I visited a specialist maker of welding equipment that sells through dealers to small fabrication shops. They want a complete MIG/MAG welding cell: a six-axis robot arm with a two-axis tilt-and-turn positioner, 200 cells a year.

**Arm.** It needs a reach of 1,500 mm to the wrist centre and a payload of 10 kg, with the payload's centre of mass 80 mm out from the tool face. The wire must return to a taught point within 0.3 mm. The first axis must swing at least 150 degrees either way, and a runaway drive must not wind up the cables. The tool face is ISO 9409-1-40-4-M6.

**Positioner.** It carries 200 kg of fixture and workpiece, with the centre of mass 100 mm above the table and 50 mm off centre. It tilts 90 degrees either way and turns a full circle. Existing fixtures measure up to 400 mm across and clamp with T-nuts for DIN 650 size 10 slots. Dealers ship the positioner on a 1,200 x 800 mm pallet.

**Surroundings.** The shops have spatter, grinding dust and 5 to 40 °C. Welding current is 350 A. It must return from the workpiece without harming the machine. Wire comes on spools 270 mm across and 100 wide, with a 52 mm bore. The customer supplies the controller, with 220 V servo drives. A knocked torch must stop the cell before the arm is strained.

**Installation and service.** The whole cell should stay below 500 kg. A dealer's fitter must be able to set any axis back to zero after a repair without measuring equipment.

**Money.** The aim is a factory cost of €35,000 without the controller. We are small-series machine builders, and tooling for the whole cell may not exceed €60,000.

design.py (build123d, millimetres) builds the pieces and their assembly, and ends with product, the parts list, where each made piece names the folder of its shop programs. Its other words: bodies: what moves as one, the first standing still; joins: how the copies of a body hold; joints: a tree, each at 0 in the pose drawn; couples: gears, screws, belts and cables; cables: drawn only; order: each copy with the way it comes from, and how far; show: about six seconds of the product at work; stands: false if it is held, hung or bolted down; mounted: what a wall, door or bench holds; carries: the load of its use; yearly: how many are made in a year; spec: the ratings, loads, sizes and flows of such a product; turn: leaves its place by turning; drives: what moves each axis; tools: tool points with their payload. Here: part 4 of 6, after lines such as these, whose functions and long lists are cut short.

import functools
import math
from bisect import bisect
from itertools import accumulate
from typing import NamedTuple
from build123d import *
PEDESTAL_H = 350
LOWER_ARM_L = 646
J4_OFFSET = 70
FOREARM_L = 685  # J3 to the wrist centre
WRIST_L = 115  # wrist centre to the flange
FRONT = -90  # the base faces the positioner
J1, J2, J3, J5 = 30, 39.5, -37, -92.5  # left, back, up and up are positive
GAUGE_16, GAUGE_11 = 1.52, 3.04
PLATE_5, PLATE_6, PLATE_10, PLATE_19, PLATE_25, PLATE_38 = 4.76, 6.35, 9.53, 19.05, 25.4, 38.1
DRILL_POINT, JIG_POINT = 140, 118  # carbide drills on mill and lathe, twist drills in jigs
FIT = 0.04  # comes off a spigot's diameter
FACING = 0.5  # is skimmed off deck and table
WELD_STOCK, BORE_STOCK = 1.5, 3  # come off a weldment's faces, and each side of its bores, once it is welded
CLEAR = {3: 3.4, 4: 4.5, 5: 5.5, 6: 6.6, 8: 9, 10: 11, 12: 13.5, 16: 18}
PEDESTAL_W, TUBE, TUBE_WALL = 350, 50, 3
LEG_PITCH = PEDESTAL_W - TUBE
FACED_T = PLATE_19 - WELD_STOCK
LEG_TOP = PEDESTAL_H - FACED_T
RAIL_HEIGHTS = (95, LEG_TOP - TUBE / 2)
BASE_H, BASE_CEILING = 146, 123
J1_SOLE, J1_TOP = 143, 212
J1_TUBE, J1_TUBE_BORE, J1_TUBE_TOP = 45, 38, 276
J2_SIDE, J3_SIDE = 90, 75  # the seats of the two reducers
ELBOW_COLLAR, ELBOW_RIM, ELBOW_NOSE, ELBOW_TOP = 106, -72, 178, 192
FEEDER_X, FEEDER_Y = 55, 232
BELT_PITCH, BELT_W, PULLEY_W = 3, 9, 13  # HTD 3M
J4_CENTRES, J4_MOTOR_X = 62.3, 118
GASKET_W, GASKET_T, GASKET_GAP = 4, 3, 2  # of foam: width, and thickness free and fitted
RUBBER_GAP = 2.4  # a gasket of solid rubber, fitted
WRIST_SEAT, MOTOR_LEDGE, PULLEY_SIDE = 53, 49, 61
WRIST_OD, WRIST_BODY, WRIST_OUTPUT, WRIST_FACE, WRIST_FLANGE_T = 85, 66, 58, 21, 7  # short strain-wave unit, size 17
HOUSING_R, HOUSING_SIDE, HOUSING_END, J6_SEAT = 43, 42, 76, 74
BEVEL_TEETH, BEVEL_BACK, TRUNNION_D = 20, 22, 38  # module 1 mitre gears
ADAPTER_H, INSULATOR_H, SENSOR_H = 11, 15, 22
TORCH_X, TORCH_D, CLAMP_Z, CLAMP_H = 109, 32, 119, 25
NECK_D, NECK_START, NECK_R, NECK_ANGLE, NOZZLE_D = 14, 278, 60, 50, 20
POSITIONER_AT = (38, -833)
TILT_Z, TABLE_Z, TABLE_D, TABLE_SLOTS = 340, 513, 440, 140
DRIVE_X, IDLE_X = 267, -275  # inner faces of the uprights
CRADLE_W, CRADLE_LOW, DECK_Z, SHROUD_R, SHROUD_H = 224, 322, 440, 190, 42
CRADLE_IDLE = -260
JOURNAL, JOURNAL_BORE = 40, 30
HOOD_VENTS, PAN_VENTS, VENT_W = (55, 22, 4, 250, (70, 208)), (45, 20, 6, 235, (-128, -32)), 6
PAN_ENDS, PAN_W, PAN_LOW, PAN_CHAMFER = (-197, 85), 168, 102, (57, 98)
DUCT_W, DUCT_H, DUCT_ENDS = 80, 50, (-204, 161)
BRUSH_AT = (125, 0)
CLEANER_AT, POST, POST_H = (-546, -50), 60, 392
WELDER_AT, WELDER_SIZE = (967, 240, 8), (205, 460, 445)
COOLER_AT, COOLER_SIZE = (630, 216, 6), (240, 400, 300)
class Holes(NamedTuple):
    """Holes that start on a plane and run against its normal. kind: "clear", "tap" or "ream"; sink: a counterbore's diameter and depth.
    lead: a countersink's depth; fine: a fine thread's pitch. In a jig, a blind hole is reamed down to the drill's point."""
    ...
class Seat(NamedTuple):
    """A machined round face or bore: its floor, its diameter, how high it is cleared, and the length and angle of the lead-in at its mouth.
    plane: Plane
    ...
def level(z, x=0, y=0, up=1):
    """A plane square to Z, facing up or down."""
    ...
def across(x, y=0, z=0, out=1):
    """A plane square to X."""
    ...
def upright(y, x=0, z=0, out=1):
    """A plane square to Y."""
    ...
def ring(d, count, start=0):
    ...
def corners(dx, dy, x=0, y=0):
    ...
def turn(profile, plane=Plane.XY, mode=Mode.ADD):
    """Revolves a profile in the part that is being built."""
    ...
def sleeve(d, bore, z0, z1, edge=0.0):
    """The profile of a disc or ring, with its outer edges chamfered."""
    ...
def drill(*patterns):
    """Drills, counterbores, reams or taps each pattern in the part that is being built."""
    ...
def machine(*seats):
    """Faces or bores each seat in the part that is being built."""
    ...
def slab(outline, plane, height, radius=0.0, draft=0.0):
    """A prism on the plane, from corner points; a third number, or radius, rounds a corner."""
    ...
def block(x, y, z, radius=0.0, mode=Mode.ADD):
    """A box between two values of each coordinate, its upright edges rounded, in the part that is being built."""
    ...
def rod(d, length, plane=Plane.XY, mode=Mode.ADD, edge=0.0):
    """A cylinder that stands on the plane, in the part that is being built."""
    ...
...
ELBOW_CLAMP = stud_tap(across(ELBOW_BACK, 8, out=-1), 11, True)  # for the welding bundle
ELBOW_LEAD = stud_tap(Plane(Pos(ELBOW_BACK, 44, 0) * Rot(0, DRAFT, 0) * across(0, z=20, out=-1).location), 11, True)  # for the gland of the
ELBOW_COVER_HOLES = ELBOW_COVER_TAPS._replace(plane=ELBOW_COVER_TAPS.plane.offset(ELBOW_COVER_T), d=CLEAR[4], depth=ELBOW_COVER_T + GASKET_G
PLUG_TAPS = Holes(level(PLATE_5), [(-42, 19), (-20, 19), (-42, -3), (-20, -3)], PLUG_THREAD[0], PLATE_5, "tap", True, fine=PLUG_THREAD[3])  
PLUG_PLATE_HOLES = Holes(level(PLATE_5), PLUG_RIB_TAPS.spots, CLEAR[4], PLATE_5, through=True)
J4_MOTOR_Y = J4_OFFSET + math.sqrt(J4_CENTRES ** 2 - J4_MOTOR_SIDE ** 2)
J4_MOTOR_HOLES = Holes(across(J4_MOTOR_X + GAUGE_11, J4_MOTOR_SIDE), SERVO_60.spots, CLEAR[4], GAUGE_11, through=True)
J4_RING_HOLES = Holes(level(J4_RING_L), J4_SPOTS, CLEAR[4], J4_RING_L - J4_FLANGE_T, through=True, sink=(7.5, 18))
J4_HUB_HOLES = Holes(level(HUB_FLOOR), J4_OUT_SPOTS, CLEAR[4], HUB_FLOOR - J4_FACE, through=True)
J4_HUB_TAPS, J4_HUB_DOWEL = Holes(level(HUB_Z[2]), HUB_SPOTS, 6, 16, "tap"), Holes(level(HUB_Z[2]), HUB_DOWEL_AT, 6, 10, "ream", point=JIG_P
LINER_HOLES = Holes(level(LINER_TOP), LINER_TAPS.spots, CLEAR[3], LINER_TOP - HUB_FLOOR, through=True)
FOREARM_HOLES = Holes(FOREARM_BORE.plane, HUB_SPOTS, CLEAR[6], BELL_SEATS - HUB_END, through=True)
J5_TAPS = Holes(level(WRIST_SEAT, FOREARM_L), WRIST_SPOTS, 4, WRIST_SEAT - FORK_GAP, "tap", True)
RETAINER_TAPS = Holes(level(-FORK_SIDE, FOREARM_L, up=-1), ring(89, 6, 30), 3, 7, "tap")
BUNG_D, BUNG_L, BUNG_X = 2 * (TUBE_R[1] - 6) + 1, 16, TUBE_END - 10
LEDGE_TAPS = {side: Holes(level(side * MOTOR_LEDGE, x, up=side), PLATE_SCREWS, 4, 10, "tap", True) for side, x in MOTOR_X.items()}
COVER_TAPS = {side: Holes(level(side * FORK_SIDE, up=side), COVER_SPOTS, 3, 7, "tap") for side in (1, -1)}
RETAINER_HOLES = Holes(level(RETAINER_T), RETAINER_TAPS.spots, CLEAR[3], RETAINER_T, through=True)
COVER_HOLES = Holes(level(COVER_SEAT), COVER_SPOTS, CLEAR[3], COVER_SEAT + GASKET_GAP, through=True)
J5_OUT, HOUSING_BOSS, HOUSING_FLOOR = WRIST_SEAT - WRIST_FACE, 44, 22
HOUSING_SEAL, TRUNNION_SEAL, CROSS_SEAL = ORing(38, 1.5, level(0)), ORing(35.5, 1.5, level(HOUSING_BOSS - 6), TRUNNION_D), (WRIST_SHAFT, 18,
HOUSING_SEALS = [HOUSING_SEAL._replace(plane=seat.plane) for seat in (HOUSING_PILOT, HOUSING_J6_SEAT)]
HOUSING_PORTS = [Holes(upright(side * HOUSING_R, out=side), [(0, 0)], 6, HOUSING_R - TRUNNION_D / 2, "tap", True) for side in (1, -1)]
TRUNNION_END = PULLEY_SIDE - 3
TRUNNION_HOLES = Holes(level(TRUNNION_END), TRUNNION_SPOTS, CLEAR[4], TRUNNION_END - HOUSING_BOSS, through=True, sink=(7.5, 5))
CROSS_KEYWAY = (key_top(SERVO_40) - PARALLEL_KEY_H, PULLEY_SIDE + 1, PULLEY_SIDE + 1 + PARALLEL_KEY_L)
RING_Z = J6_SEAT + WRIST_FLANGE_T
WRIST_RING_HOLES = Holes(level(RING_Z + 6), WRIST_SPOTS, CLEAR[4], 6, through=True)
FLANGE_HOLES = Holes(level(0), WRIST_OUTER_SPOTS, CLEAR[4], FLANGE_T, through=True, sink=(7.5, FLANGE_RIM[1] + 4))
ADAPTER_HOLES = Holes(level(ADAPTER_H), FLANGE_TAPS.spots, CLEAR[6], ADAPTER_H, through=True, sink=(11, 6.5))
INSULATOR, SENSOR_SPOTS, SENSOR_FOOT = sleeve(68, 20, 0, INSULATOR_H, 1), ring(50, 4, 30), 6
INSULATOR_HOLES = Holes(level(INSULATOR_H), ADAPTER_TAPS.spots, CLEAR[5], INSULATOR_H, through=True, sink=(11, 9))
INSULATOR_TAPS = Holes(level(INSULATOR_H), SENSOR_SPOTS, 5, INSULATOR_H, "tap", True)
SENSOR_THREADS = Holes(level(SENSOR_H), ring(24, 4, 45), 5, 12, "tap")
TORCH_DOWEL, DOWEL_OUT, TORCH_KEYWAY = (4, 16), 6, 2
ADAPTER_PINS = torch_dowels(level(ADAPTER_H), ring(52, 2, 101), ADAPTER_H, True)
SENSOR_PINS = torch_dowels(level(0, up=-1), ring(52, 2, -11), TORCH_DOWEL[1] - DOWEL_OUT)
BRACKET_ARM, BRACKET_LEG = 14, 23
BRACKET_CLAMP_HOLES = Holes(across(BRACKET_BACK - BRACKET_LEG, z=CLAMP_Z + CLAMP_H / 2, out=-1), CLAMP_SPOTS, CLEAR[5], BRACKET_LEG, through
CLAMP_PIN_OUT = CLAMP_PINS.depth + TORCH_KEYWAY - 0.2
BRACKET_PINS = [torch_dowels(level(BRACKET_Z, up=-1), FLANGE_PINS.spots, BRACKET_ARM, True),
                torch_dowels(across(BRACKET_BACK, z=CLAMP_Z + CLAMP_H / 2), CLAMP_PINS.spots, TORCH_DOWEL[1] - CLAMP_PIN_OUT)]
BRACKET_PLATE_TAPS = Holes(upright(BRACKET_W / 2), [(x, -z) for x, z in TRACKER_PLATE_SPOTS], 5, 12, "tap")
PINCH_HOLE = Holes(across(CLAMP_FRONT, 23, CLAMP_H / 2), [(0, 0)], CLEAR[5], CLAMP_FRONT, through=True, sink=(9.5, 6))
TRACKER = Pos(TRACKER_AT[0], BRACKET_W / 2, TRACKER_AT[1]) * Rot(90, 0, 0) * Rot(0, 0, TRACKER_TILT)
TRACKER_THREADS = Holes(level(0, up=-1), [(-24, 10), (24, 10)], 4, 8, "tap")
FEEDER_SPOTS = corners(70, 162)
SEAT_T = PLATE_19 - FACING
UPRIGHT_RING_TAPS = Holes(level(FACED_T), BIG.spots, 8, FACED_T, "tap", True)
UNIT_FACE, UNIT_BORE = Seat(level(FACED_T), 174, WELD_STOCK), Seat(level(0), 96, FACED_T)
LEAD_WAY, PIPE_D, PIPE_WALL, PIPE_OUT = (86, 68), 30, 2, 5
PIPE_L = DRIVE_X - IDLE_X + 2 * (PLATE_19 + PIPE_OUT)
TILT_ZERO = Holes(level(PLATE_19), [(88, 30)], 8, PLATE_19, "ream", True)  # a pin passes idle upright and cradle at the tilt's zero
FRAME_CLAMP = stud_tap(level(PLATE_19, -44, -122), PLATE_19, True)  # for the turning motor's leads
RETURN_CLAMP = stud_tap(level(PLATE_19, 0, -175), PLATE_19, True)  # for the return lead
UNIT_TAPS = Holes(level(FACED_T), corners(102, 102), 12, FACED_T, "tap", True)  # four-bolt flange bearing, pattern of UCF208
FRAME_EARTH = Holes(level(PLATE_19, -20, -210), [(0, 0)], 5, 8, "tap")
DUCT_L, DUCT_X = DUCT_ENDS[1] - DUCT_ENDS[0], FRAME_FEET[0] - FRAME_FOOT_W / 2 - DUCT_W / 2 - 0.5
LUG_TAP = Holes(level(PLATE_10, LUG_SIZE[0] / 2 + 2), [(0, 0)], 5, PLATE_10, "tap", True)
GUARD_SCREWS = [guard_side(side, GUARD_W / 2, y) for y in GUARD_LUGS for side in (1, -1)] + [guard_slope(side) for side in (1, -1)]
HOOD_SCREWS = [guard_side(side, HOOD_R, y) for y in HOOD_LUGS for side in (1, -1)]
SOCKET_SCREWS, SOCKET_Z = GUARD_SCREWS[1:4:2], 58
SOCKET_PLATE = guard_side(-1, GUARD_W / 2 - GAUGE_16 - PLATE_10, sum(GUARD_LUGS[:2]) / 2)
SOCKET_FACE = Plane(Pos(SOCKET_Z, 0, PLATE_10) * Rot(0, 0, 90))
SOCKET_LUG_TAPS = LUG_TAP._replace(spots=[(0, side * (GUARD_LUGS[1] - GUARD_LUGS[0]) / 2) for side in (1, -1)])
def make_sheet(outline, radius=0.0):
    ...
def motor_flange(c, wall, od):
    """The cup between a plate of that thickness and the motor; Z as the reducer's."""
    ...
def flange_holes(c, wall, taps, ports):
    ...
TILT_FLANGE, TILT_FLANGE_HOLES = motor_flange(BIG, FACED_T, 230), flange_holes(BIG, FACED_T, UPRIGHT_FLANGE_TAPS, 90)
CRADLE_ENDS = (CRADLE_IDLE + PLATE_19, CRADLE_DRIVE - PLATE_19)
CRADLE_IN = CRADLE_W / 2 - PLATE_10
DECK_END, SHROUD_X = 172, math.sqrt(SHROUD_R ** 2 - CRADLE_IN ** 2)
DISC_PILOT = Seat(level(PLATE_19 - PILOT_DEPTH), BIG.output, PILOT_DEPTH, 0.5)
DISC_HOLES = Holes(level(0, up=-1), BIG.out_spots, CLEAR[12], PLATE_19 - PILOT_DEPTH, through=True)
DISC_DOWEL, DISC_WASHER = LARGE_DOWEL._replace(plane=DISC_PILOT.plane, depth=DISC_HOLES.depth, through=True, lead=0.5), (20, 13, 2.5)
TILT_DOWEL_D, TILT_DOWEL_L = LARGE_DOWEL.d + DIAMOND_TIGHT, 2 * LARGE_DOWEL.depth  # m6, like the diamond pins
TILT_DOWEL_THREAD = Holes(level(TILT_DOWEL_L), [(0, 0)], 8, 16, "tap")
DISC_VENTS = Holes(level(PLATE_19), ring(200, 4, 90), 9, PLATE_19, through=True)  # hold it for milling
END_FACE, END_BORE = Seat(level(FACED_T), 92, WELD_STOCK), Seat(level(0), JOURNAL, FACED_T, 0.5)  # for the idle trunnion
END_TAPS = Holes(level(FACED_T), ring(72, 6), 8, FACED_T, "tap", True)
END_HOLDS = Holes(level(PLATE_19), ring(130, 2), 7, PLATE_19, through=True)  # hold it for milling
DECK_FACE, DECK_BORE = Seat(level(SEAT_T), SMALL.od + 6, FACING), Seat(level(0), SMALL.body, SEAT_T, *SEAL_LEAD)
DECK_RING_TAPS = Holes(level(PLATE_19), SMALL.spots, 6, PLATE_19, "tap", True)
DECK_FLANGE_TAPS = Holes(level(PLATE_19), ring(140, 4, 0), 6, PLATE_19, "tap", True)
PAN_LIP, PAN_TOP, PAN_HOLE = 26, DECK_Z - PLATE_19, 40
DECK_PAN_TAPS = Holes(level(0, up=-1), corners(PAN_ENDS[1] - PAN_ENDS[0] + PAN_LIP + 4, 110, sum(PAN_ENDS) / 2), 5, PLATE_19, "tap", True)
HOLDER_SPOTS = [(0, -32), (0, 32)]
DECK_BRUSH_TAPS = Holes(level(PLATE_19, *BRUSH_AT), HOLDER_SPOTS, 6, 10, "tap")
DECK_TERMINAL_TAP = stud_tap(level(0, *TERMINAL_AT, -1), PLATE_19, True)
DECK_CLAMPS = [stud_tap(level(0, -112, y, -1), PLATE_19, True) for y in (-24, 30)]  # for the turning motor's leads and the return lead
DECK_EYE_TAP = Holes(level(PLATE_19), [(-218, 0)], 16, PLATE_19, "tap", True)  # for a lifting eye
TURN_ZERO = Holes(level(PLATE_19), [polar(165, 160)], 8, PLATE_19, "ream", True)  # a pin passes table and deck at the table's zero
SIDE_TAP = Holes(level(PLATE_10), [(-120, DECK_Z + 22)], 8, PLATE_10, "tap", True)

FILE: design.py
TURN_FLANGE, TURN_FLANGE_HOLES = motor_flange(SMALL, SEAT_T, 154), flange_holes(SMALL, SEAT_T, DECK_FLANGE_TAPS, 0)


def make_cradle_side():
    top = DECK_Z + SHROUD_H
    with BuildPart() as side:
        add(slab([(CRADLE_ENDS[0], CRADLE_LOW), (CRADLE_ENDS[1], CRADLE_LOW), (CRADLE_ENDS[1], TILT_Z + 50), (SHROUD_X + 6, top, 4), (-SHROUD_X - 6, top, 4), (-SHROUD_X - 6, DECK_Z, 6), (CRADLE_ENDS[0], DECK_Z)], Plane.XY, PLATE_10))
        drill(SIDE_TAP)
    return side.part


def make_cradle_disc():
    with BuildPart() as disc:
        rod(CRADLE_W + 10, PLATE_19)
        machine(DISC_PILOT)
        drill(DISC_HOLES, DISC_DOWEL, DISC_VENTS)
    return disc.part


def make_tilt_dowel():
    return make_turned(sleeve(TILT_DOWEL_D, 0, 0, TILT_DOWEL_L, 1), TILT_DOWEL_THREAD)


def make_cradle_end():
    w = CRADLE_W / 2
    with BuildPart() as end:
        add(slab([(-w, DECK_Z - TILT_Z), (-w, CRADLE_LOW - TILT_Z), (0, -72, 90), (w, CRADLE_LOW - TILT_Z), (w, DECK_Z - TILT_Z)], Plane.XY, PLATE_19, 4))
        machine(END_FACE, END_BORE)
        drill(END_TAPS, END_HOLDS, TILT_ZERO)
    return end.part


def make_cradle_deck():
    with BuildPart() as deck:
        add(slab([(CRADLE_ENDS[0], -CRADLE_IN), (DECK_END, -CRADLE_IN), (SHROUD_R + 4, 0, 200), (DECK_END, CRADLE_IN), (CRADLE_ENDS[0], CRADLE_IN)], Plane.XY, PLATE_19))
        rod(24, PLATE_19, level(0, *BRUSH_AT), Mode.SUBTRACT)  # for the brush's braid
        machine(DECK_FACE, DECK_BORE)
        drill(DECK_RING_TAPS, DECK_FLANGE_TAPS, DECK_PAN_TAPS, DECK_BRUSH_TAPS, DECK_TERMINAL_TAP, *DECK_CLAMPS, DECK_EYE_TAP, TURN_ZERO)
    return deck.part


SHROUD_ANGLE = 30
SHROUD_APEX = SHROUD_R / math.cos(math.radians(SHROUD_ANGLE))
SHROUD_EDGE = (SHROUD_APEX - (CRADLE_IN - 0.05) * math.tan(math.radians(SHROUD_ANGLE)), CRADLE_IN - 0.05)
SHROUD = Fold([(SHROUD_EDGE[0], -SHROUD_EDGE[1]), (SHROUD_APEX, 0), SHROUD_EDGE], GAUGE_11, SHROUD_R - GAUGE_11, (0, SHROUD_H))


def make_cradle_shroud():
    with BuildPart() as shroud:
        add(SHROUD.solid())
    return shroud.part


def make_turn_flange():
    return make_turned(TURN_FLANGE, *TURN_FLANGE_HOLES)


PAN_OUTLINE = [(PAN_ENDS[0], PAN_TOP - GAUGE_16), (PAN_ENDS[0], PAN_LOW + PAN_CHAMFER[1]), (PAN_ENDS[0] + PAN_CHAMFER[0], PAN_LOW), (PAN_ENDS[1], PAN_LOW), (PAN_ENDS[1], PAN_TOP - GAUGE_16)]
PAN = Fold([(PAN_ENDS[0] - PAN_LIP, PAN_TOP - GAUGE_16), *PAN_OUTLINE, (PAN_ENDS[1] + PAN_LIP, PAN_TOP - GAUGE_16)], GAUGE_16, 2, (-PAN_W / 2, PAN_W / 2))
PAN_WAYS = [across(PAN_ENDS[0], TILT_Z, out=-1), across(PAN_ENDS[1], TILT_Z + 19, -56)]  # for the leads
# Behind a hatch in its floor, both grease ports of the turning reducer lie in a straight line
HATCH_SIZE, HATCH_OPENING = (150, 150), (128, 108)
HATCH_SCREWS = Holes(upright(PAN_LOW, out=-1), corners(100, 130), 4, GAUGE_16, "tap", True)
HATCH_NUT_HOLES = HATCH_SCREWS._replace(d=CLINCH_HOLE, kind="clear")


def make_motor_pan():
    with BuildPart() as pan:
        add(PAN.solid())
        drill(Holes(upright(PAN_TOP), DECK_PAN_TAPS.spots, CLEAR[6], GAUGE_16, through=True))
        drill(HATCH_NUT_HOLES, *(Holes(way, [(0, 0)], PAN_HOLE, GAUGE_16, through=True) for way in PAN_WAYS))
        add(slab(corners(*HATCH_OPENING), HATCH_SCREWS.plane, -GAUGE_16, 10), mode=Mode.SUBTRACT)
    return pan.part


def make_pan_hatch():
    return make_cover_plate(HATCH_SIZE, GAUGE_16, HATCH_SCREWS)


def make_pan_side():
    with BuildPart() as side:
        add(make_sheet(PAN_OUTLINE, 2 + GAUGE_16))
        louvres(level(GAUGE_16), PAN_VENTS)
    return side.part


JOURNAL_ENDS, TRUNNION_BUSH = (-10, 86), (JOURNAL_BORE, 26)  # a nylon bush lines each mouth
IDLE_TRUNNION = [(JOURNAL_BORE / 2, JOURNAL_ENDS[0] + 0.5), (JOURNAL_BORE / 2 + 0.5, JOURNAL_ENDS[0]), (JOURNAL / 2 - 0.5, JOURNAL_ENDS[0]), ((JOURNAL - FIT) / 2, JOURNAL_ENDS[0] + 0.5), ((JOURNAL - FIT) / 2, 0),
                 (44, 0), (45, 1), (45, 11), (44, 12), ((JOURNAL - 0.02) / 2, 12), ((JOURNAL - 0.02) / 2, JOURNAL_ENDS[1] - 1), (JOURNAL / 2 - 1, JOURNAL_ENDS[1]),
                 (JOURNAL_BORE / 2 + 0.5, JOURNAL_ENDS[1]), (JOURNAL_BORE / 2, JOURNAL_ENDS[1] - 0.5)]
IDLE_TRUNNION_HOLES = Holes(level(12), END_TAPS.spots, CLEAR[8], 12, through=True)


def make_idle_trunnion():
    return make_turned(IDLE_TRUNNION, IDLE_TRUNNION_HOLES)


UNIT_SIDE, UNIT_FLANGE, UNIT_H, UNIT_MIDDLE, UNIT_RIM, UNIT_END = 130, 16, 36, 21, 25.9, 51.2


def make_unit_housing():
    with BuildPart() as housing:
        block(*[(-UNIT_SIDE / 2, UNIT_SIDE / 2)] * 2, (0, UNIT_FLANGE), 14)
        turn([(0, UNIT_FLANGE - 1), (50, UNIT_FLANGE - 1), (46, UNIT_H), (0, UNIT_H)])
        turn([(0, 0), (36, 0), (36, 10.5), (UNIT_RIM + 0.1, 10.5), (UNIT_RIM + 0.1, UNIT_MIDDLE - 5), (29, UNIT_MIDDLE - 5), (29, UNIT_MIDDLE + 5), (UNIT_RIM + 0.1, UNIT_MIDDLE + 5),
              (UNIT_RIM + 0.1, 31.5), (40, 31.5), (40, UNIT_H), (0, UNIT_H)], mode=Mode.SUBTRACT)
        drill(Holes(level(UNIT_FLANGE), UNIT_TAPS.spots, 14, UNIT_FLANGE, through=True))
    return housing.part


UNIT_GRUB = Holes(across(UNIT_RIM, z=UNIT_END - 8), [(0, 0)], 8, UNIT_RIM - JOURNAL / 2, "tap", True)


def make_unit_ring():
    race = [(UNIT_RIM, UNIT_MIDDLE - 4.95), (28.9, UNIT_MIDDLE - 4.95), (28.9, UNIT_MIDDLE + 4.95), (UNIT_RIM, UNIT_MIDDLE + 4.95)]
    return make_turned([(JOURNAL / 2, 2), (UNIT_RIM, 2), *race, (UNIT_RIM, UNIT_END), (JOURNAL / 2, UNIT_END)], UNIT_GRUB._replace(depth=7))


# Hub, bushes and caps insulate the table, so that no welding current passes the reducers' bearings. The screws' friction holds its rated torque; two glass-epoxy dowels carry the peak, with 69 MPa of shear
TURN_OUT, TABLE_LOW, TABLE_PILOT = DECK_Z - FACING + SMALL.face, TABLE_Z - PLATE_25, 30
HUB_T, SPIGOT_TOP = TABLE_LOW + FACING - TURN_OUT, TABLE_Z - TURN_OUT - 0.5
TABLE_HUB = [(SMALL.output / 2 + 0.5, -PILOT_DEPTH), (59.5, -PILOT_DEPTH), (60, 0.5 - PILOT_DEPTH), (60, HUB_T - 0.5), (59.5, HUB_T), ((TABLE_PILOT - FIT) / 2, HUB_T), ((TABLE_PILOT - FIT) / 2, SPIGOT_TOP - 0.5),
             (TABLE_PILOT / 2 - 0.5, SPIGOT_TOP), (0, SPIGOT_TOP), (0, 0), (SMALL.output / 2, 0), (SMALL.output / 2, 0.5 - PILOT_DEPTH)]
TABLE_HUB_HOLES = Holes(level(HUB_T), SMALL.out_spots, CLEAR[10], HUB_T, through=True)
TABLE_HUB_DOWELS = OUTPUT_DOWELS._replace(plane=level(HUB_T), depth=HUB_T, through=True)
TABLE_TRACK = Seat(level(FACING, up=-1), 288, FACING)  # faced and left bare, for hub and brush
TABLE_DOWELS, TABLE_DOWEL_L = OUTPUT_DOWELS._replace(plane=TABLE_TRACK.plane, depth=9, point=JIG_POINT), 32
# The pilots centre hub and table. The dowels are pressed into the reducer, and stepped down above it, so that both enter whatever their pitch scatters
TABLE_DOWEL_PLAY = 0.1
TABLE_BORE = Seat(level(0), TABLE_PILOT, PLATE_25, 0.5)
TABLE_HOLES = Holes(level(PLATE_25), SMALL.out_spots, CLEAR[10], PLATE_25, through=True, sink=(22, 16))
TABLE_ZERO = TURN_ZERO._replace(plane=level(PLATE_25), depth=PLATE_25)
BUSH_FLANGE, TABLE_WASHER = 2, (18, 8.4, 2)  # the conical washer is drawn pressed flat
TABLE_BUSH = [(4.15, -12), (5.4, -12), (5.4, 0), (10.8, 0), (10.8, BUSH_FLANGE), (4.15, BUSH_FLANGE)]
TABLE_CAP = [(9.2, BUSH_FLANGE), (10.7, BUSH_FLANGE), (11.2, BUSH_FLANGE + 1), (11.2, 15.5), (0, 15.5), (0, 12.2), (9.2, 12.2)]  # over head and washer, down to the bush
TABLE_TAPS = Holes(level(PLATE_25), ring(300, 8), 10, 16, "tap", point=JIG_POINT)  # for fixtures; blind, so that no screw reaches the brush holder
TABLE_RIM_TAPS = Holes(level(PLATE_25), ring(400, 4), 10, PLATE_25, "tap", True)  # these pass outside the holder
SLOT_W, SLOT_DEPTH, SLOT_HEAD = 10, 17, (16, 7)  # T-slots DIN 650, size 10, for M8 nuts
RIM_EDGE, SLOT_EDGE = 1, 0.5  # chamfers of the rim and of the slots' mouths


def make_table_hub():
    return make_turned(TABLE_HUB, TABLE_HUB_HOLES, TABLE_HUB_DOWELS)


def make_table_dowel():
    shank, head, step = OUTPUT_DOWELS.d / 2, (OUTPUT_DOWELS.d - TABLE_DOWEL_PLAY) / 2, OUTPUT_DOWELS.depth - 0.5
    return make_turned([(0, 0), (shank - 0.8, 0), (shank, 0.8), (shank, step), (head, step), (head, TABLE_DOWEL_L - 0.8), (head - 0.8, TABLE_DOWEL_L), (0, TABLE_DOWEL_L)])


def make_table_bush():
    return make_turned(TABLE_BUSH)


def make_table_cap():
    return make_turned(TABLE_CAP)


def make_table():
    with BuildPart() as table:
        rod(TABLE_D, PLATE_25, edge=RIM_EDGE)
        for x in (-TABLE_SLOTS / 2, TABLE_SLOTS / 2):
            for width, height in ((SLOT_W, SLOT_DEPTH), SLOT_HEAD):
                add(slab(corners(width, TABLE_D, x), level(PLATE_25 - SLOT_DEPTH), height), mode=Mode.SUBTRACT)
            mouth = [(x - SLOT_W / 2 - SLOT_EDGE, PLATE_25), (x, PLATE_25 - SLOT_W / 2 - SLOT_EDGE), (x + SLOT_W / 2 + SLOT_EDGE, PLATE_25)]
            add(slab(mouth, Plane.XZ.offset(-TABLE_D / 2), TABLE_D), mode=Mode.SUBTRACT)
        machine(TABLE_TRACK, TABLE_BORE)
        drill(TABLE_HOLES, TABLE_TAPS, TABLE_RIM_TAPS, TABLE_DOWELS, TABLE_ZERO)
    return table.part


# The braid meets the return lead on a stand-off under the deck: with that screw out and the table off, the brush lifts out, lug and all
HOLDER_H, HOLDER_FLOOR, BRUSH_D, SPRING_L = 44, 6, 36, 14
SPRING_D, SPRING_WIRE, SPRING_FREE = 28, 1.8, 30
HOLDER_BORE = Seat(level(HOLDER_FLOOR), BRUSH_D + 0.3, HOLDER_H - HOLDER_FLOOR, 0.5)
HOLDER_OUTLINE = corners(48, 84)
HOLDER_HOLES = Holes(level(HOLDER_H), HOLDER_SPOTS, CLEAR[6], HOLDER_H, through=True, sink=(13, HOLDER_H - 10))
HOLDER_LEAD = Holes(level(HOLDER_FLOOR), [(0, 0)], 22, HOLDER_FLOOR, through=True)
BRUSH = sleeve(BRUSH_D, 0, 0, TABLE_LOW + FACING - DECK_Z - HOLDER_FLOOR - SPRING_L, 0.5)
STAND_OFF_H, TERMINAL_WASHER = 50, (18, 8.4, 2)
STAND_OFF_THREAD = stud_tap(level(STAND_OFF_H))


def make_brush_holder():
    with BuildPart() as holder:
        add(slab(HOLDER_OUTLINE, Plane.XY, HOLDER_H, 6))
        machine(HOLDER_BORE)
        drill(HOLDER_HOLES, HOLDER_LEAD)
    return holder.part


def make_earth_brush():
    return make_turned(BRUSH)


def make_stand_off():
    return make_turned([(0, STUD[1]), (STUD[0] / 2, STUD[1]), (STUD[0] / 2, 0), (13, 0), (16, 18), (16, STAND_OFF_H - 18), (13, STAND_OFF_H), (0, STAND_OFF_H)], STAND_OFF_THREAD)


def make_brush_spring():
    return make_ring(SPRING_D, SPRING_D - 2 * SPRING_WIRE, SPRING_L)


# ---------------------------------------------------------------- torch cleaner; from the foot of its post

POST_FOOT, POST_HEAD = (-34, -4, 132, 164), (76, 120)
POST_L = POST_H - 2 * PLATE_10
POST_SPOTS = corners(52, 96)
CLEANER_THREADS = Holes(level(POST_H, up=-1), POST_SPOTS, 8, 14, "tap")


VALVE_Z, VALVE_PLATE = 300, 3
POST_FACE = across(POST / 2, z=VALVE_Z - PLATE_10)
POST_TAPS = Holes(POST_FACE, [(-19, 0), (19, 0)], 3, TUBE_WALL, "tap", True)
POST_HOSE = Holes(POST_FACE, [(0, 0)], 12, TUBE_WALL, through=True)  # the air hose rises inside


def make_cleaner_post():
    with BuildPart() as post:
        add(make_tube(POST, POST, POST_L))
        drill(POST_TAPS, POST_HOSE)
    return post.part


def make_post_foot():
    x, y, w, l = POST_FOOT
    with BuildPart() as foot:
        add(slab(corners(w, l, x, y), Plane.XY, PLATE_10, 8))
        drill(Holes(level(PLATE_10), corners(w - 36, l - 30, x, y), 10, PLATE_10, through=True))
    return foot.part


def make_post_head():
    with BuildPart() as head:
        add(slab(corners(*POST_HEAD), Plane.XY, PLATE_10, 8))
        drill(Holes(level(PLATE_10), POST_SPOTS, CLEAR[8], PLATE_10, through=True), Holes(level(PLATE_10), [(0, 0)], 30, PLATE_10, through=True))
    return head.part


def soft_box(x, y, z, radius):
    """A box with all its edges rounded, in the part that is being built."""
    box = Solid.make_box(x[1] - x[0], y[1] - y[0], z[1] - z[0], Plane((x[0], y[0], z[0])))
    add(box.fillet(radius, box.edges()))


def make_cleaner_housing():
    with BuildPart() as housing:
        block((-38, 44), (-62, 70), (POST_H, POST_H + 22), 6)
        add(slab([(-44, POST_H + 2, 8), (110, POST_H + 2, 28), (110, POST_H + 64, 28), (-44, POST_H + 64, 8)], Plane.XZ.offset(82), -130))  # catch tray
        block((-32, 94), (-74, 38), (POST_H + 24, POST_H + 70), 6, Mode.SUBTRACT)
        block((-40, 80), (38, 94), (POST_H + 20, 530), 6)
        soft_box((-36, 102), (-80, 124), (524, 636), 8)
        soft_box((-32, 104), (-72, 124), (620, 714), 14)
        add(slab([(-20, -36), (-20, 164), (-82, 164), (-104, 124)], level(530), 162, 12))
        soft_box((96, 160), (-56, 64), (572, 694), 6)
        rod(24, 22, across(158, -30, 590), edge=3)  # socket for the control lead
        add(slab([(-24, 706), (110, 706), (110, 748), (82, 782), (-24, 782)], Plane.XZ.offset(-42), -80, 10))  # hood of the wire cutter
        drill(CLEANER_THREADS)
    return housing.part


def make_cleaner_clamp():
    """Air cylinder, V-block and open clamp pad for the torch's nozzle, and the reamer under them."""
    x, y, vee = 74, 4, NOZZLE_D / math.sqrt(2)
    with BuildPart() as clamp:
        block((-52, 44), (-18, 28), (714, 758), 4)
        block((44, 106), (-24, 34), (714, 764), 5)
        rod(44, 48, level(718, x, y), Mode.SUBTRACT)
        add(slab(corners(40, 34, x, 741), Plane.XZ.offset(26), -20, 8), mode=Mode.SUBTRACT)
        add(slab([(vee, 0), (3, vee - 3), (3, 14), (24, 14), (24, -14), (3, -14), (3, 3 - vee)], level(748, x, y), 16))
        block((x - 24, x - NOZZLE_D / 2 - 4), (y - 7, y + 7), (748, 762))
        turn([(0, 0), (6, 0), (6, 29), (5, 30), (3.5, 30), (3.5, 4), (0, 4)], level(716, x, y))  # a tube of 12 x 7: it goes into the nozzle's 13, round the contact tip's 6
    return clamp.part


def make_cleaner_motor():
    with BuildPart() as motor:
        for x, d in ((-8, 34), (50, 44)):
            rod(d, 524 - POST_H - 24, level(POST_H + 24, x, -20), edge=4)
            rod(14, d / 2 + 12, Plane((x, -20, 497), z_dir=(0, -1, 0)), edge=2)  # its air fitting
        block((-8, 50), (-30, -10), (500, 520))
    return motor.part


def make_spray_bottle():
    return make_turned([(0, 0), (23, 0), (23, 72, 6), (0, 72)])


def make_cleaner_knob():
    return make_turned(sleeve(40, 0, 0, 36, 3))


def make_post_valve():
    """Air regulator on its foot plate; its outlet looks into the post."""
    with BuildPart() as valve:
        block((POST / 2, POST / 2 + VALVE_PLATE), (-24, 24), (-8, 8))
        block((POST / 2, POST / 2 + 22), (-14, 14), (-26, 22), 5)
        rod(16, 14, across(POST / 2 + 20, z=-18), edge=2)  # inlet
        rod(11, 8, across(POST / 2 - 7), edge=1)
        drill(Holes(across(POST / 2 + VALVE_PLATE), POST_TAPS.spots, CLEAR[3], VALVE_PLATE, through=True))
    return valve.part


# ---------------------------------------------------------------- power source and cooler; the front on y = 0


def vents(plane, length, count, pitch):
    with BuildSketch(plane) as slots:
        with GridLocations(1, pitch, 1, count):
            SlotOverall(length, 0.45 * pitch)
    extrude(slots.sketch, -3, mode=Mode.SUBTRACT)


def make_cabinet(size):
    w, l, h = size
    with BuildPart() as cabinet:
        add(slab(corners(w, h - 16, 0, h / 2 + 8), Plane.XZ, -l, 12))
        for x, y in corners(w - 40, l - 70, 0, l / 2):
            rod(32, 17, level(0, x, y))
        for side in (1, -1):
            vents(across(side * w / 2, l - 110, 110, side), 120, 7, 14)
        rod(34, 24, upright(l - 2, 0, 90), edge=2)  # the hose bundle's socket
    return cabinet.part


def make_welder_case():
    w, l, h = WELDER_SIZE
    with BuildPart() as case:
        add(make_cabinet(WELDER_SIZE))
        for y in (0, l - 24):  # end frames
            add(slab(corners(w + 6, h - 12, 0, h / 2 + 8), Plane.XZ.offset(-y), -24, 14))
        for y in (50, l - 80):  # handles
            add(slab([(-86, h - 4), (86, h - 4), (56, h + 40, 40), (-56, h + 40, 40)], Plane.XZ.offset(-y), -30))
            add(slab([(-62, h), (62, h), (44, h + 26, 24), (-44, h + 26, 24)], Plane.XZ.offset(-y), -30), mode=Mode.SUBTRACT)
        vents(Plane.XZ.shift_origin((0, 0, 175)), w - 60, 7, 16)
        for x in (-55, 55):  # welding sockets
            turn([(8, -1), (19, -1), (19, 14), (8, 14)], upright(0, x, 70, -1))
        rod(30, 14, upright(l - 1, -55, 50), edge=2)  # for the return lead
    return case.part


def make_welder_panel():
    w, _, h = WELDER_SIZE
    with BuildPart() as panel:
        add(slab(corners(w - 28, 160, 0, h - 96), Plane.XZ, 3, 6))
        for x in (-48, 16):  # displays
            add(slab(corners(54, 26, x, h - 46), Plane.XZ.offset(2), 2, 2), mode=Mode.SUBTRACT)
        for x, z, d in ((66, 46, 26), (66, 100, 22), *((x, 140, 11) for x in (-64, -34, -4, 26, 56))):
            rod(d, d / 2 + 2, upright(-2, x, h - z, -1), edge=1.5)
    return panel.part


def make_cooler_case():
    return make_cabinet(COOLER_SIZE)


COOLER_FITTINGS = [(-77, 261, 26), (-10, 265, 18), (42, 265, 18), (81, 257, 26), (-10, 118, 30), (-63, 63, 22), (59, 63, 44)]  # switch, lamps, couplings and drain


def make_cooler_front():
    w, _, h = COOLER_SIZE
    with BuildPart() as front:
        add(slab(corners(w - 8, h - 24, 0, h / 2 + 8), Plane.XZ, 5, 10))
        for x, z, d in COOLER_FITTINGS:
            rod(d, d / 2, upright(-4, x, z, -1), edge=2)
    return front.part


# ---------------------------------------------------------------- where everything stands

FLIP = Rot(180, 0, 0)
BASE = Pos(0, 0, PEDESTAL_H)
TURRET = BASE * Rot(0, 0, FRONT + J1)
SHOULDER = TURRET * side_plane(0).location
LOWER = SHOULDER * Rot(0, 0, 90 + J2)
ELBOW = LOWER * Pos(LOWER_ARM_L, 0, 0) * Rot(0, 0, J3 - 90)
FORE = ELBOW * Pos(0, J4_OFFSET, 0)
WRIST = FORE * Pos(FOREARM_L, 0, 0) * Rot(0, 0, J5)
ROLL = WRIST * across(0).location
TOOL = ROLL * Pos(0, 0, WRIST_L) * Rot(0, 0, 180)
FEEDER = ELBOW * Pos(FEEDER_X, FEEDER_Y, 0)
POSITIONER = Pos(*POSITIONER_AT, 0)
CLEANER = Pos(*CLEANER_AT, 0)
WELDER, COOLER = (Pos(x, y, 0) * Rot(0, 0, a) for x, y, a in (WELDER_AT, COOLER_AT))


def facing(x, out, z=TILT_Z):
    """On the positioner: Z along the tilt axis, Y up."""
    return POSITIONER * Plane((x, 0, z), (0, out, 0), (out, 0, 0)).location


def standing(y):
    """On the positioner: X along the tilt axis, Y up."""
    return POSITIONER * Pos(0, y, 0) * Rot(90, 0, 0)


PEDESTAL_TOP = Pos(0, 0, LEG_TOP)
LOCATING_PINS = [PEDESTAL_TOP * place * Rot(0, 0, math.degrees(math.atan2(y, x))) for place, (x, y) in zip(PEDESTAL_DOWELS.places, FOOT_DOWELS)]
FLOOR = BASE * FLOOR_SEAT.plane.location
PANEL = BASE * PANEL_TAPS.plane.offset(RUBBER_GAP).location
LID = BASE * LID_TAPS.plane.offset(RUBBER_GAP).location
BOARD = LID * BOARD_TAPS.plane.offset(BOARD_LIFT).location
CELL_HOLDER = LID * CELL_TAPS.plane.location
CELLS = [CELL_HOLDER * across(-CELL_L / 2, side * CELL_PITCH / 2, CELL_FLOOR + CELL_D / 2).location for side in (-1, 1)]
STOP = BASE * BASE_STOP.plane.offset(STOP_DEPTH).location
TUBE_BUSHES = [BASE * level(BASE_CEILING + 1, up=-1).location, BASE * Pos(0, 0, J1_TUBE_TOP)]
BOX_CLAMP = BASE * BASE_CLAMP.plane.location
LEAD_CLAMPS = [TURRET * tap.plane.location * Rot(0, 0, a) for tap, a in zip(TURRET_CLAMPS, (15, 150))]
SPOOL_BRACKET = TURRET * SPOOL_PAD.plane.location
SPOOL = SPOOL_BRACKET * Pos(*SPOOL_AT, PLATE_10)
GUIDE = SPOOL_BRACKET * GUIDE_PLACE
BUNDLE_CLAMPS = [ELBOW * ELBOW_CLAMP.plane.location, SPOOL_BRACKET * SPOOL_CLAMP.plane.location * Rot(0, 0, 90)]
GLANDS = [ELBOW * ELBOW_LEAD.plane.location, GUIDE * GUIDE_FLAT.location]
ELBOW_COVER = ELBOW * Pos(0, 0, -GASKET_GAP)
FITTINGS = [TURRET * GLAND_PLANE.location, ELBOW * ELBOW_GLAND_PLANE.location]
PLUG_PLATE, J4_CLAMP = ELBOW * PLUG_RIB.location, ELBOW * WRIST_CLAMP_TAP.plane.location
PLUGS = [PLUG_PLATE * place for place in PLUG_TAPS.places]
BUNG, RETAINER_PLACE = FORE * across(BUNG_X).location, FORE * RETAINER_TAPS.plane.location
BRACKET = ELBOW * Pos(0, J4_MOTOR_Y, 0) * Rot(90, 0, 0)
MOTOR_PLATES = [FORE * LEDGE_TAPS[side].plane.location for side in (1, -1)]
GASKETS = [FORE * COVER_TAPS[side].plane.location for side in (1, -1)]
WRIST_COVERS = [place * Pos(0, 0, GASKET_GAP) for place in GASKETS]
CROSS = WRIST * FLIP
CLIP_BRACKET = LOWER * CLIP_FLAT.location
CLAMP = TOOL * Pos(TORCH_X, 0, CLAMP_Z)
SENSOR = TOOL * Pos(0, 0, ADAPTER_H + INSULATOR_H)
IDLE = facing(IDLE_X, -1)
BEARING_UNIT = IDLE * UNIT_FACE.plane.location
DISC, IDLE_END = facing(CRADLE_ENDS[1], 1), facing(CRADLE_IDLE + WELD_STOCK, -1)
TRUNNION_BUSHES = [IDLE_END * level(z, up=up).location for z, up in zip(JOURNAL_ENDS, (-1, 1))]
GUARDS = [facing(IDLE_X - PLATE_19, -1, 0), facing(DRIVE_X + PLATE_19, 1, 0)]
LUGS = [guard * plane.offset(-GAUGE_16 - PLATE_10).location for guard, planes in zip(GUARDS, (GUARD_SCREWS, HOOD_SCREWS)) for plane in planes if plane not in SOCKET_SCREWS]
SOCKET = GUARDS[0] * SOCKET_PLATE.location
CONNECTORS = [*(PANEL * Pos(0, row, GAUGE_11) for row in CONNECTOR_ROWS), SOCKET * SOCKET_FACE.location]
LEAD_CLAMPS += [IDLE * tap.plane.location * Rot(0, 0, a) for tap, a in ((FRAME_CLAMP, 60), (RETURN_CLAMP, 90))]
PIPE = POSITIONER * across(IDLE_X - PLATE_19 - PIPE_OUT, *LEAD_WAY).location
PIPE_BUSHES = [PIPE * FLIP, PIPE * Pos(0, 0, PIPE_L)]
DECK = POSITIONER * Pos(0, 0, PAN_TOP)
LEAD_CLAMPS += [DECK * tap.plane.location * Rot(0, 0, a) for tap, a in zip(DECK_CLAMPS, (20, -25))]
HOLDER = POSITIONER * Pos(*BRUSH_AT, DECK_Z)
TERMINAL = DECK * DECK_TERMINAL_TAP.plane.location
WELDING_LUGS = [TERMINAL * Pos(0, 0, STAND_OFF_H + WELDING_LUG.palm) * Rot(0, 0, a) * side for a, side in ((117, FLIP), (165, Pos()))]
TABLE = POSITIONER * Pos(0, 0, TABLE_LOW)
EARTHS = [place * Rot(0, 0, 180) for place in (BASE * Pos(*EARTH_AT, BOX_FLOOR), IDLE * FRAME_EARTH.places[0])]
PAN_GROMMETS, HATCH = [standing(0) * way.location for way in PAN_WAYS], standing(0) * HATCH_SCREWS.plane.location
DUCT = POSITIONER * Pos(DUCT_X, DUCT_ENDS[1], DUCT_H / 2) * Rot(90, 0, 0)
VALVE = CLEANER * Pos(0, 0, VALVE_Z)

# Each reducer's seat, and its output where that is turned against it
SEATS = {"J2": SHOULDER * Pos(0, 0, J2_SIDE), "J3": ELBOW * Pos(0, 0, J3_SIDE), "J4": ELBOW * NOSE.location, "J5": FORE * J5_TAPS.plane.location * FLIP,
         "J6": ROLL * Pos(0, 0, RING_Z), "tilt": facing(DRIVE_X + WELD_STOCK, -1), "turn": POSITIONER * Pos(0, 0, DECK_Z - FACING)}
OUTPUTS = {**SEATS, "J2": LOWER * Pos(0, 0, J2_SIDE), "J3": LOWER * Pos(LOWER_ARM_L, 0, J3_SIDE) * Rot(0, 0, 90), "J5": CROSS * Pos(0, 0, -WRIST_SEAT), "tilt": SEATS["tilt"] * Rot(0, 0, 180)}
MOTORS = {
    "J1": (SERVO_130, TURRET * J1_MOTOR_FACE.plane.location * FLIP * Rot(0, 0, 90)),
    "J2": (SERVO_130, SEATS["J2"] * Pos(0, 0, -BIG.motor_at) * Rot(0, 0, 180)),
    "J3": (SERVO_80, SEATS["J3"] * Pos(0, 0, -SMALL.motor_at)),
    "J4": (SERVO_60, BRACKET * J4_MOTOR_HOLES.plane.offset(-GAUGE_11).location),
    "J5": (SERVO_40, MOTOR_PLATES[0] * Rot(0, 0, 90)),
    "J6": (SERVO_40, MOTOR_PLATES[1] * Rot(0, 0, 90)),
    "tilt": (SERVO_130, SEATS["tilt"] * Pos(0, 0, -BIG.motor_at) * Rot(0, 0, 180)),
    "turn": (SERVO_80, SEATS["turn"] * Pos(0, 0, -SMALL.motor_at) * Rot(0, 0, 180)),
}
MOTOR = {axis: place for axis, (_, place) in MOTORS.items()}
J4_PULLEY_Z = -J4_INPUT_END - PULLEY_W + 2
J4_PULLEYS = [SEATS["J4"] * Pos(0, 0, J4_PULLEY_Z), MOTOR["J4"] * Pos(0, 0, ELBOW_NOSE + J4_PULLEY_Z - J4_MOTOR_X)]
WRIST_PULLEYS = [*(MOTOR[axis] * Pos(0, 0, PULLEY_SIDE - MOTOR_LEDGE) for axis in ("J5", "J6")), SEATS["J5"] * FLIP * Pos(0, 0, PULLEY_SIDE - WRIST_SEAT)]
CROSS_PULLEY = CROSS * Pos(0, 0, PULLEY_SIDE)
CROSS_KEY = CROSS * across(CROSS_KEYWAY[0], z=sum(CROSS_KEYWAY[1:]) / 2).location * Rot(0, 0, 90)
MITRES = [CROSS, ROLL * Rot(0, 0, 180 / BEVEL_TEETH)]
CROSS_BEARINGS = [CROSS * Pos(0, 0, z) for z in (BEVEL_BACK, TRUNNION_END - 7)]
J6_BEARINGS = [ROLL * Pos(0, 0, z) for z in (BEVEL_BACK, J6_SEAT - 8)]


def motors(size):
    return [place for m, place in MOTORS.values() if m is size]


def belt_place(first, second):
    return Plane(first.position, second.position - first.position, first.z_axis.direction).offset((PULLEY_W - BELT_W) / 2).location


def heads(frame, holes, lift=0):
    """Where the screws of a pattern bear: in its counterbores, or so far above it."""
    return [frame * place * Pos(0, 0, lift - (holes.sink[1] if holes.sink else 0)) for place in holes.places]


def motor_heads(*axes):
    return [place * Pos(x, y, -m.flange) * FLIP for m, place in map(MOTORS.get, axes) for x, y in m.spots]


def on_key(pulley, m):
    """A pulley's set screw, whose tip bears on the key."""
    return pulley * across(key_top(m) + SET_SCREW_L, z=PULLEY_W / 2).location


SET_SCREW_L = 6
CONNECTOR_NUTS = [place * FLIP for place in heads(PANEL, PANEL_HOLES, -GAUGE_11)]
DISC_SEATS = heads(DISC, DISC_HOLES)
# Each pair of the torch's dowels, by the end that lies deepest in the piece that it is pressed into; a diamond's lands stand square to the line of its pair
BRACKET_PAIRS = [heads(TOOL, pins, out - TORCH_DOWEL[1]) for pins, out in zip(BRACKET_PINS, (DOWEL_OUT, CLAMP_PIN_OUT))]
TORCH_DOWELS = [*heads(TOOL, ADAPTER_PINS, DOWEL_OUT - TORCH_DOWEL[1]), *heads(SENSOR, SENSOR_PINS, DOWEL_OUT - TORCH_DOWEL[1]), *(pair[0] for pair in BRACKET_PAIRS)]
TORCH_DIAMONDS = [pair[1] * Rot(0, 0, a) for pair, a in zip(BRACKET_PAIRS, (0, 90))]
TABLE_BUSHES = heads(TABLE, TABLE_HOLES)
FEEDER_FEET = [FEEDER * place for place in Holes(upright(4), FEEDER_SPOTS, 6, 4).places]
INSULATOR_SEATS, HOLDER_SEATS = heads(TOOL * Pos(0, 0, ADAPTER_H), INSULATOR_HOLES), heads(HOLDER, HOLDER_HOLES)
DOG_WASHER, INSULATOR_WASHER, HOLDER_WASHER = (30, 17, 3), (10, 5.3, 1), (12, 6.4, 1.6)

# Screws at reducers and links are of class 12.9. Those without a lock nut or toothed washer go in with threadlocker, and the grease plugs with thread sealant
CAP, BUTTON, GRUB = "ISO4762", "ISO7380", "ISO4026"
SCREWS = {
    "Base bolt": (CAP, 16, 40, heads(BASE, BASE_BOLTS)),
    "J1 carrier screw": (CAP, 8, 30, heads(BASE, BASE_CARRIER)),
    "J1 case screw": (CAP, 8, 55, heads(TURRET, TURRET_CASE_TAPS, J1_TOP - BASE_H - 1 - J1_CASE_SINK)),
    "Gear screw": (CAP, 5, 20, heads(TURRET, GEAR_HOLES)),
    "Pinion screw": (CAP, 6, 16, heads(MOTOR["J1"], SHAFT_END, 4)),
    "Stop dog": (CAP, 16, 25, heads(TURRET, TURRET_DOG_TAP, DOG_WASHER[2])),
    "Panel screw": (BUTTON, 5, 16, heads(BASE, PANEL_TAPS, RUBBER_GAP + GAUGE_11)),
    "Connector screw": (CAP, 4, 12, [place for frame in CONNECTORS for place in heads(frame, CONNECTOR_HOLES, 4 - GAUGE_11)]),
    "Earth screw": (CAP, 5, 8, [place * Pos(0, 0, TOOTHED_WASHER[2] + EARTH_LUG.palm) for place in EARTHS]),
    "Lid screw": (BUTTON, 4, 16, heads(BASE, LID_TAPS, RUBBER_GAP + PLATE_5)),
    "Base cover screw": (BUTTON, 4, 12, heads(BASE, FLOOR_TAPS, RUBBER_GAP + GAUGE_11)),
    "Drain plug": (GRUB, 10, 10, heads(BASE, BASE_DRAIN)),
    "Board screw": (CAP, 3, 12, heads(LID, BOARD_TAPS, BOARD_LIFT + BOARD_T)),
    "Cell holder screw": (BUTTON, 4, 6, heads(LID, CELL_TAPS, CELL_FLOOR)),
    "Turret plug": (GRUB, 10, 10, heads(TURRET, J1_PORTS, -2) + heads(TURRET, J2_PORTS, -8)),
    "Large motor screw": (CAP, 8, 22, motor_heads("J1", "J2", "tilt")),
    "J2 ring screw": (CAP, 8, 30, heads(TURRET, J2_RING_TAPS, BIG.flange)),
    "J2 output screw": (CAP, 12, 40, heads(LOWER, ARM_J2_HOLES)),
    "Fitting screw": (BUTTON, 4, 12, heads(TURRET, TURRET_GLAND_TAPS, FITTING_T) + heads(ELBOW, ELBOW_GLAND_TAPS, FITTING_T)),
    "Spool bracket screw": (CAP, 10, 20, heads(TURRET, SPOOL_TAPS, PLATE_10)),
    "Spindle screw": (CAP, 8, 20, heads(SPOOL, SPINDLE_ROOT, PLATE_10)),
    "Collar screw": (CAP, 10, 25, heads(SPOOL, SPINDLE_TIP, 8)),
    "Guide screw": (CAP, 6, 25, heads(GUIDE, GUIDE_ROOT, PLATE_10)),
    "Arm plug": (GRUB, 10, 10, [place for port in ARM_PORTS for place in heads(LOWER, port, -3)]),
    "Clip bracket screw": (CAP, 6, 16, heads(CLIP_BRACKET, CLIP_HOLES)),
    "J3 output screw": (CAP, 8, 30, heads(LOWER, ARM_J3_HOLES)),
    "J3 ring screw": (CAP, 6, 25, heads(ELBOW, ELBOW_RING_TAPS, SMALL.flange)),
    "Medium motor screw": (CAP, 6, 16, motor_heads("J3", "turn")),
    "Small plug": (GRUB, 6, 8, [place * FLIP for place in heads(ELBOW, J3_PORTS, -SMALL.wall)] + heads(SEATS["turn"], TURN_FLANGE_HOLES[2])
                   + [place for port in HOUSING_PORTS for place in heads(WRIST, port, -1)]),
    "Plug plate screw": (CAP, 4, 12, heads(PLUG_PLATE, PLUG_PLATE_HOLES)),
    "Elbow cover screw": (BUTTON, 4, 16, heads(ELBOW_COVER, ELBOW_COVER_HOLES)),
    "J4 bracket screw": (CAP, 5, 12, heads(ELBOW, J4_BRACKET_TAPS, GAUGE_11)),
    "J4 motor screw": (CAP, 4, 16, motor_heads("J4")),
    "Wrist motor screw": (CAP, 4, 10, motor_heads("J5", "J6")),
    "J4 pulley screw": (CAP, 3, 16, heads(SEATS["J4"], J4_IN_THREADS, PULLEY_W - 2)),
    "J4 ring screw": (CAP, 4, 30, heads(SEATS["J4"], J4_RING_HOLES)),
    "J4 hub screw": (CAP, 4, 30, heads(SEATS["J4"], J4_HUB_HOLES)),
    "Liner screw": (BUTTON, 3, 8, heads(SEATS["J4"], LINER_HOLES)),
    "Forearm screw": (CAP, 6, 25, heads(SEATS["J4"], J4_HUB_TAPS, FOREARM_HOLES.depth)),
    "Motor plate screw": (CAP, 4, 12, [place for taps in LEDGE_TAPS.values() for place in heads(FORE, taps, PLATE_5)]),
    "Pulley set screw": (GRUB, 3, SET_SCREW_L, [on_key(J4_PULLEYS[1], SERVO_60), *(on_key(pulley, SERVO_40) for pulley in (*WRIST_PULLEYS, CROSS_PULLEY))]),
    "J5 ring screw": (CAP, 4, 10, heads(FORE, J5_TAPS, WRIST_FLANGE_T - 4)),
    "J5 output screw": (CAP, 4, 16, heads(SEATS["J5"] * Rot(0, 0, -J5), WRIST_THREADS[0], J5_OUT - HOUSING_FLOOR)),
    "Trunnion screw": (CAP, 4, 16, heads(CROSS, TRUNNION_HOLES)),
    "Retainer screw": (BUTTON, 3, 10, heads(RETAINER_PLACE, RETAINER_HOLES)),
    "Wrist cover screw": (BUTTON, 3, 12, [place for cover in WRIST_COVERS for place in heads(cover, COVER_HOLES)]),
    "J6 ring screw": (CAP, 4, 20, heads(ROLL, WRIST_RING_HOLES)),
    "Flange screw": (CAP, 4, 10, heads(TOOL, FLANGE_HOLES)),
    "Adapter screw": (CAP, 6, 16, heads(TOOL, ADAPTER_HOLES)),
    "Insulator screw": (CAP, 5, 16, [place * Pos(0, 0, INSULATOR_WASHER[2]) for place in INSULATOR_SEATS]),
    "Sensor screw": (CAP, 5, 16, heads(TOOL * Pos(0, 0, ADAPTER_H), INSULATOR_TAPS, SENSOR_FOOT)),
    "Torch bracket screw": (CAP, 5, 25, heads(SENSOR, SENSOR_THREADS, BRACKET_ARM)),
    "Torch clamp screw": (CAP, 5, 30, heads(TOOL, BRACKET_CLAMP_HOLES) + heads(CLAMP, PINCH_HOLE)),
    "Tracker plate screw": (CAP, 5, 16, heads(TOOL, BRACKET_PLATE_TAPS, PLATE_6)),
    "Tracker screw": (CAP, 4, 12, heads(TOOL * TRACKER, TRACKER_THREADS, PLATE_6)),
    "Feeder bracket screw": (CAP, 6, 12, heads(ELBOW, ELBOW_PAD_TAPS, GAUGE_11)),
    "Feeder screw": (CAP, 6, 16, FEEDER_FEET),
    "Tilt ring screw": (CAP, 8, 35, heads(SEATS["tilt"], UPRIGHT_RING_TAPS, BIG.flange - FACED_T)),
    "Tilt flange screw": (CAP, 8, 50, heads(SEATS["tilt"], TILT_FLANGE_HOLES[0])),
    "Tilt output screw": (CAP, 12, 40, [place * Pos(0, 0, DISC_WASHER[2]) for place in DISC_SEATS]),
    "Tilt plug": (GRUB, 10, 10, heads(SEATS["tilt"], TILT_FLANGE_HOLES[2])),
    "Idle trunnion screw": (CAP, 8, 25, heads(IDLE_END, IDLE_TRUNNION_HOLES)),
    "Bearing unit screw": (CAP, 12, 30, heads(IDLE, UNIT_TAPS, UNIT_FLANGE)),
    "Bearing set screw": (GRUB, 8, 8, [BEARING_UNIT * across((JOURNAL - 0.02) / 2 + 8, z=UNIT_GRUB.plane.origin.Z).location]),
    "Turn ring screw": (CAP, 6, 30, heads(DECK, DECK_RING_TAPS, SMALL.flange - FACING)),
    "Turn flange screw": (CAP, 6, 40, heads(SEATS["turn"], TURN_FLANGE_HOLES[0])),
    "Table screw": (CAP, 8, 35, heads(TABLE, TABLE_HOLES, BUSH_FLANGE + TABLE_WASHER[2])),
    "Brush holder screw": (CAP, 6, 20, [place * Pos(0, 0, HOLDER_WASHER[2]) for place in HOLDER_SEATS]),
    "Terminal screw": (CAP, 8, 20, heads(TERMINAL, STAND_OFF_THREAD, 2 * WELDING_LUG.palm + TERMINAL_WASHER[2])),
    "Cradle screw": (CAP, 8, 10, [standing(-CRADLE_IN) * SIDE_TAP.places[0]]),
    "Pan screw": (BUTTON, 5, 10, heads(DECK, DECK_PAN_TAPS, GAUGE_16)),
    "Hatch screw": (BUTTON, 4, 8, heads(standing(0), HATCH_SCREWS, GAUGE_16)),
    "Guard screw": (BUTTON, 5, 10, [place for lug in LUGS for place in heads(lug, LUG_TAP, GAUGE_16)] + heads(SOCKET, SOCKET_LUG_TAPS, GAUGE_16)),
    "Regulator screw": (BUTTON, 3, 6, heads(CLEANER * Pos(0, 0, PLATE_10), POST_TAPS, VALVE_PLATE)),
    "Cleaner screw": (CAP, 8, 20, heads(CLEANER, CLEANER_THREADS, PLATE_10)),
}


def screws(name):
    *size, places = SCREWS[name]
    return [place * make_screw(*size) for place in places]


def o_rings(name):
    o, frames = O_RINGS[name]
    return each(make_o_ring(o), [frame * o.place for frame in frames])


def each(piece, places):
    return [place * piece for place in places]


def input_place(axis):
    """A cycloidal reducer's input, turned as its motor's key."""
    return MOTOR[axis] * Pos(0, 0, (BIG if MOTORS[axis][0] is SERVO_130 else SMALL).motor_at)


LEG_PLACES = [Pos(x, y, 0) * Rot(0, 0, 180 * (x < 0)) for x, y in corners(LEG_PITCH, LEG_PITCH)]
RAIL_PLACES = [Rot(0, 0, a) * across((TUBE - LEG_PITCH) / 2, LEG_PITCH / 2, z).location for z in RAIL_HEIGHTS for a in range(0, 360, 90)]
LARGE, MEDIUM, WRIST_AXES = ("J2", "tilt"), ("J3", "turn"), ("J5", "J6")
O_RINGS = {
    "J1 case O-ring": (J1_CASE_SEAL, [TURRET]), "J1 carrier O-ring": (J1_CARRIER_SEAL, [BASE]),
    "Large motor O-ring": (SERVO_130.seal, motors(SERVO_130)), "Medium motor O-ring": (SERVO_80.seal, motors(SERVO_80)),
    "Large case O-ring": (BIG.case_seal, [SEATS[axis] for axis in LARGE]), "Medium case O-ring": (SMALL.case_seal, [SEATS[axis] for axis in MEDIUM]),
    "Large output O-ring": (BIG.output_seal, [OUTPUTS[axis] for axis in LARGE]), "Medium output O-ring": (SMALL.output_seal, [OUTPUTS[axis] for axis in MEDIUM]),
    "Housing O-ring": (HOUSING_SEAL, [WRIST * o.plane.location for o in HOUSING_SEALS]), "Trunnion O-ring": (TRUNNION_SEAL, [CROSS]),
}
CLIP = CLIP_BRACKET * Pos(0, CLIP_Z, 0) * FLIP * Rot(0, 0, 90)
ARM_PLANE = Rot(0, 0, FRONT + J1) * Rot(90, 0, 0)  # forward, up from the floor, sideways
BOTTLE_AT, KNOB_AT = (-57, 132, 692), (160, -26, 676)

if __name__ == "__main__":
    assembly = Compound(children=[
        *each(make_pedestal_foot(), LEG_PLACES),  # Pedestal foot
        *each(make_pedestal_leg(), [place * Pos(0, 0, PLATE_10) for place in LEG_PLACES]),  # Pedestal leg
        *each(make_pedestal_rail(), RAIL_PLACES),  # Pedestal rail
        PEDESTAL_TOP * make_pedestal_top(),  # Pedestal top-1
        BASE * make_base(),  # Base-1
        BASE * make_cable_tube(),  # Cable tube-1
        STOP * make_stop_pin(),  # Stop pin-1
        STOP * Pos(0, 0, STOP_BUFFER_Z) * make_ring(STOP_BUFFER_D, STOP_NECK - 0.6, STOP_H - STOP_BUFFER_Z, 1),  # Stop buffer-1
        LOCATING_PINS[0] * make_locating_pin(),  # Base dowel-1
        LOCATING_PINS[1] * make_locating_pin(True),  # Diamond pin-1
        FLOOR * make_base_gasket(),  # Base gasket-1
        FLOOR * Pos(0, 0, RUBBER_GAP) * make_base_cover(),  # Base cover-1
        *each(make_edge_bush(J1_TUBE_BORE, 34), TUBE_BUSHES),  # Tube bush
        BOX_CLAMP * make_cable_clamp(*HARNESS_CLAMP),  # Harness clamp-1
        *each(make_cable_clamp(*LEAD_CLAMP), LEAD_CLAMPS),  # Lead clamp
        *each(make_cable_clamp(*BUNDLE_CLAMP), BUNDLE_CLAMPS),  # Bundle clamp
        BASE * PANEL_TAPS.plane.location * make_panel_gasket(),  # Panel gasket-1
        BASE * LID_TAPS.plane.location * make_lid_gasket(),  # Lid gasket-1
        TURRET * TURRET_DOG_TAP.places[0] * make_ring(*DOG_WASHER),  # Dog washer-1
        PANEL * make_connector_panel(),  # Connector panel-1
        *each(make_connector(), CONNECTORS),  # Connector
        *each(make_ring(*TOOTHED_WASHER), EARTHS),  # Earth washer
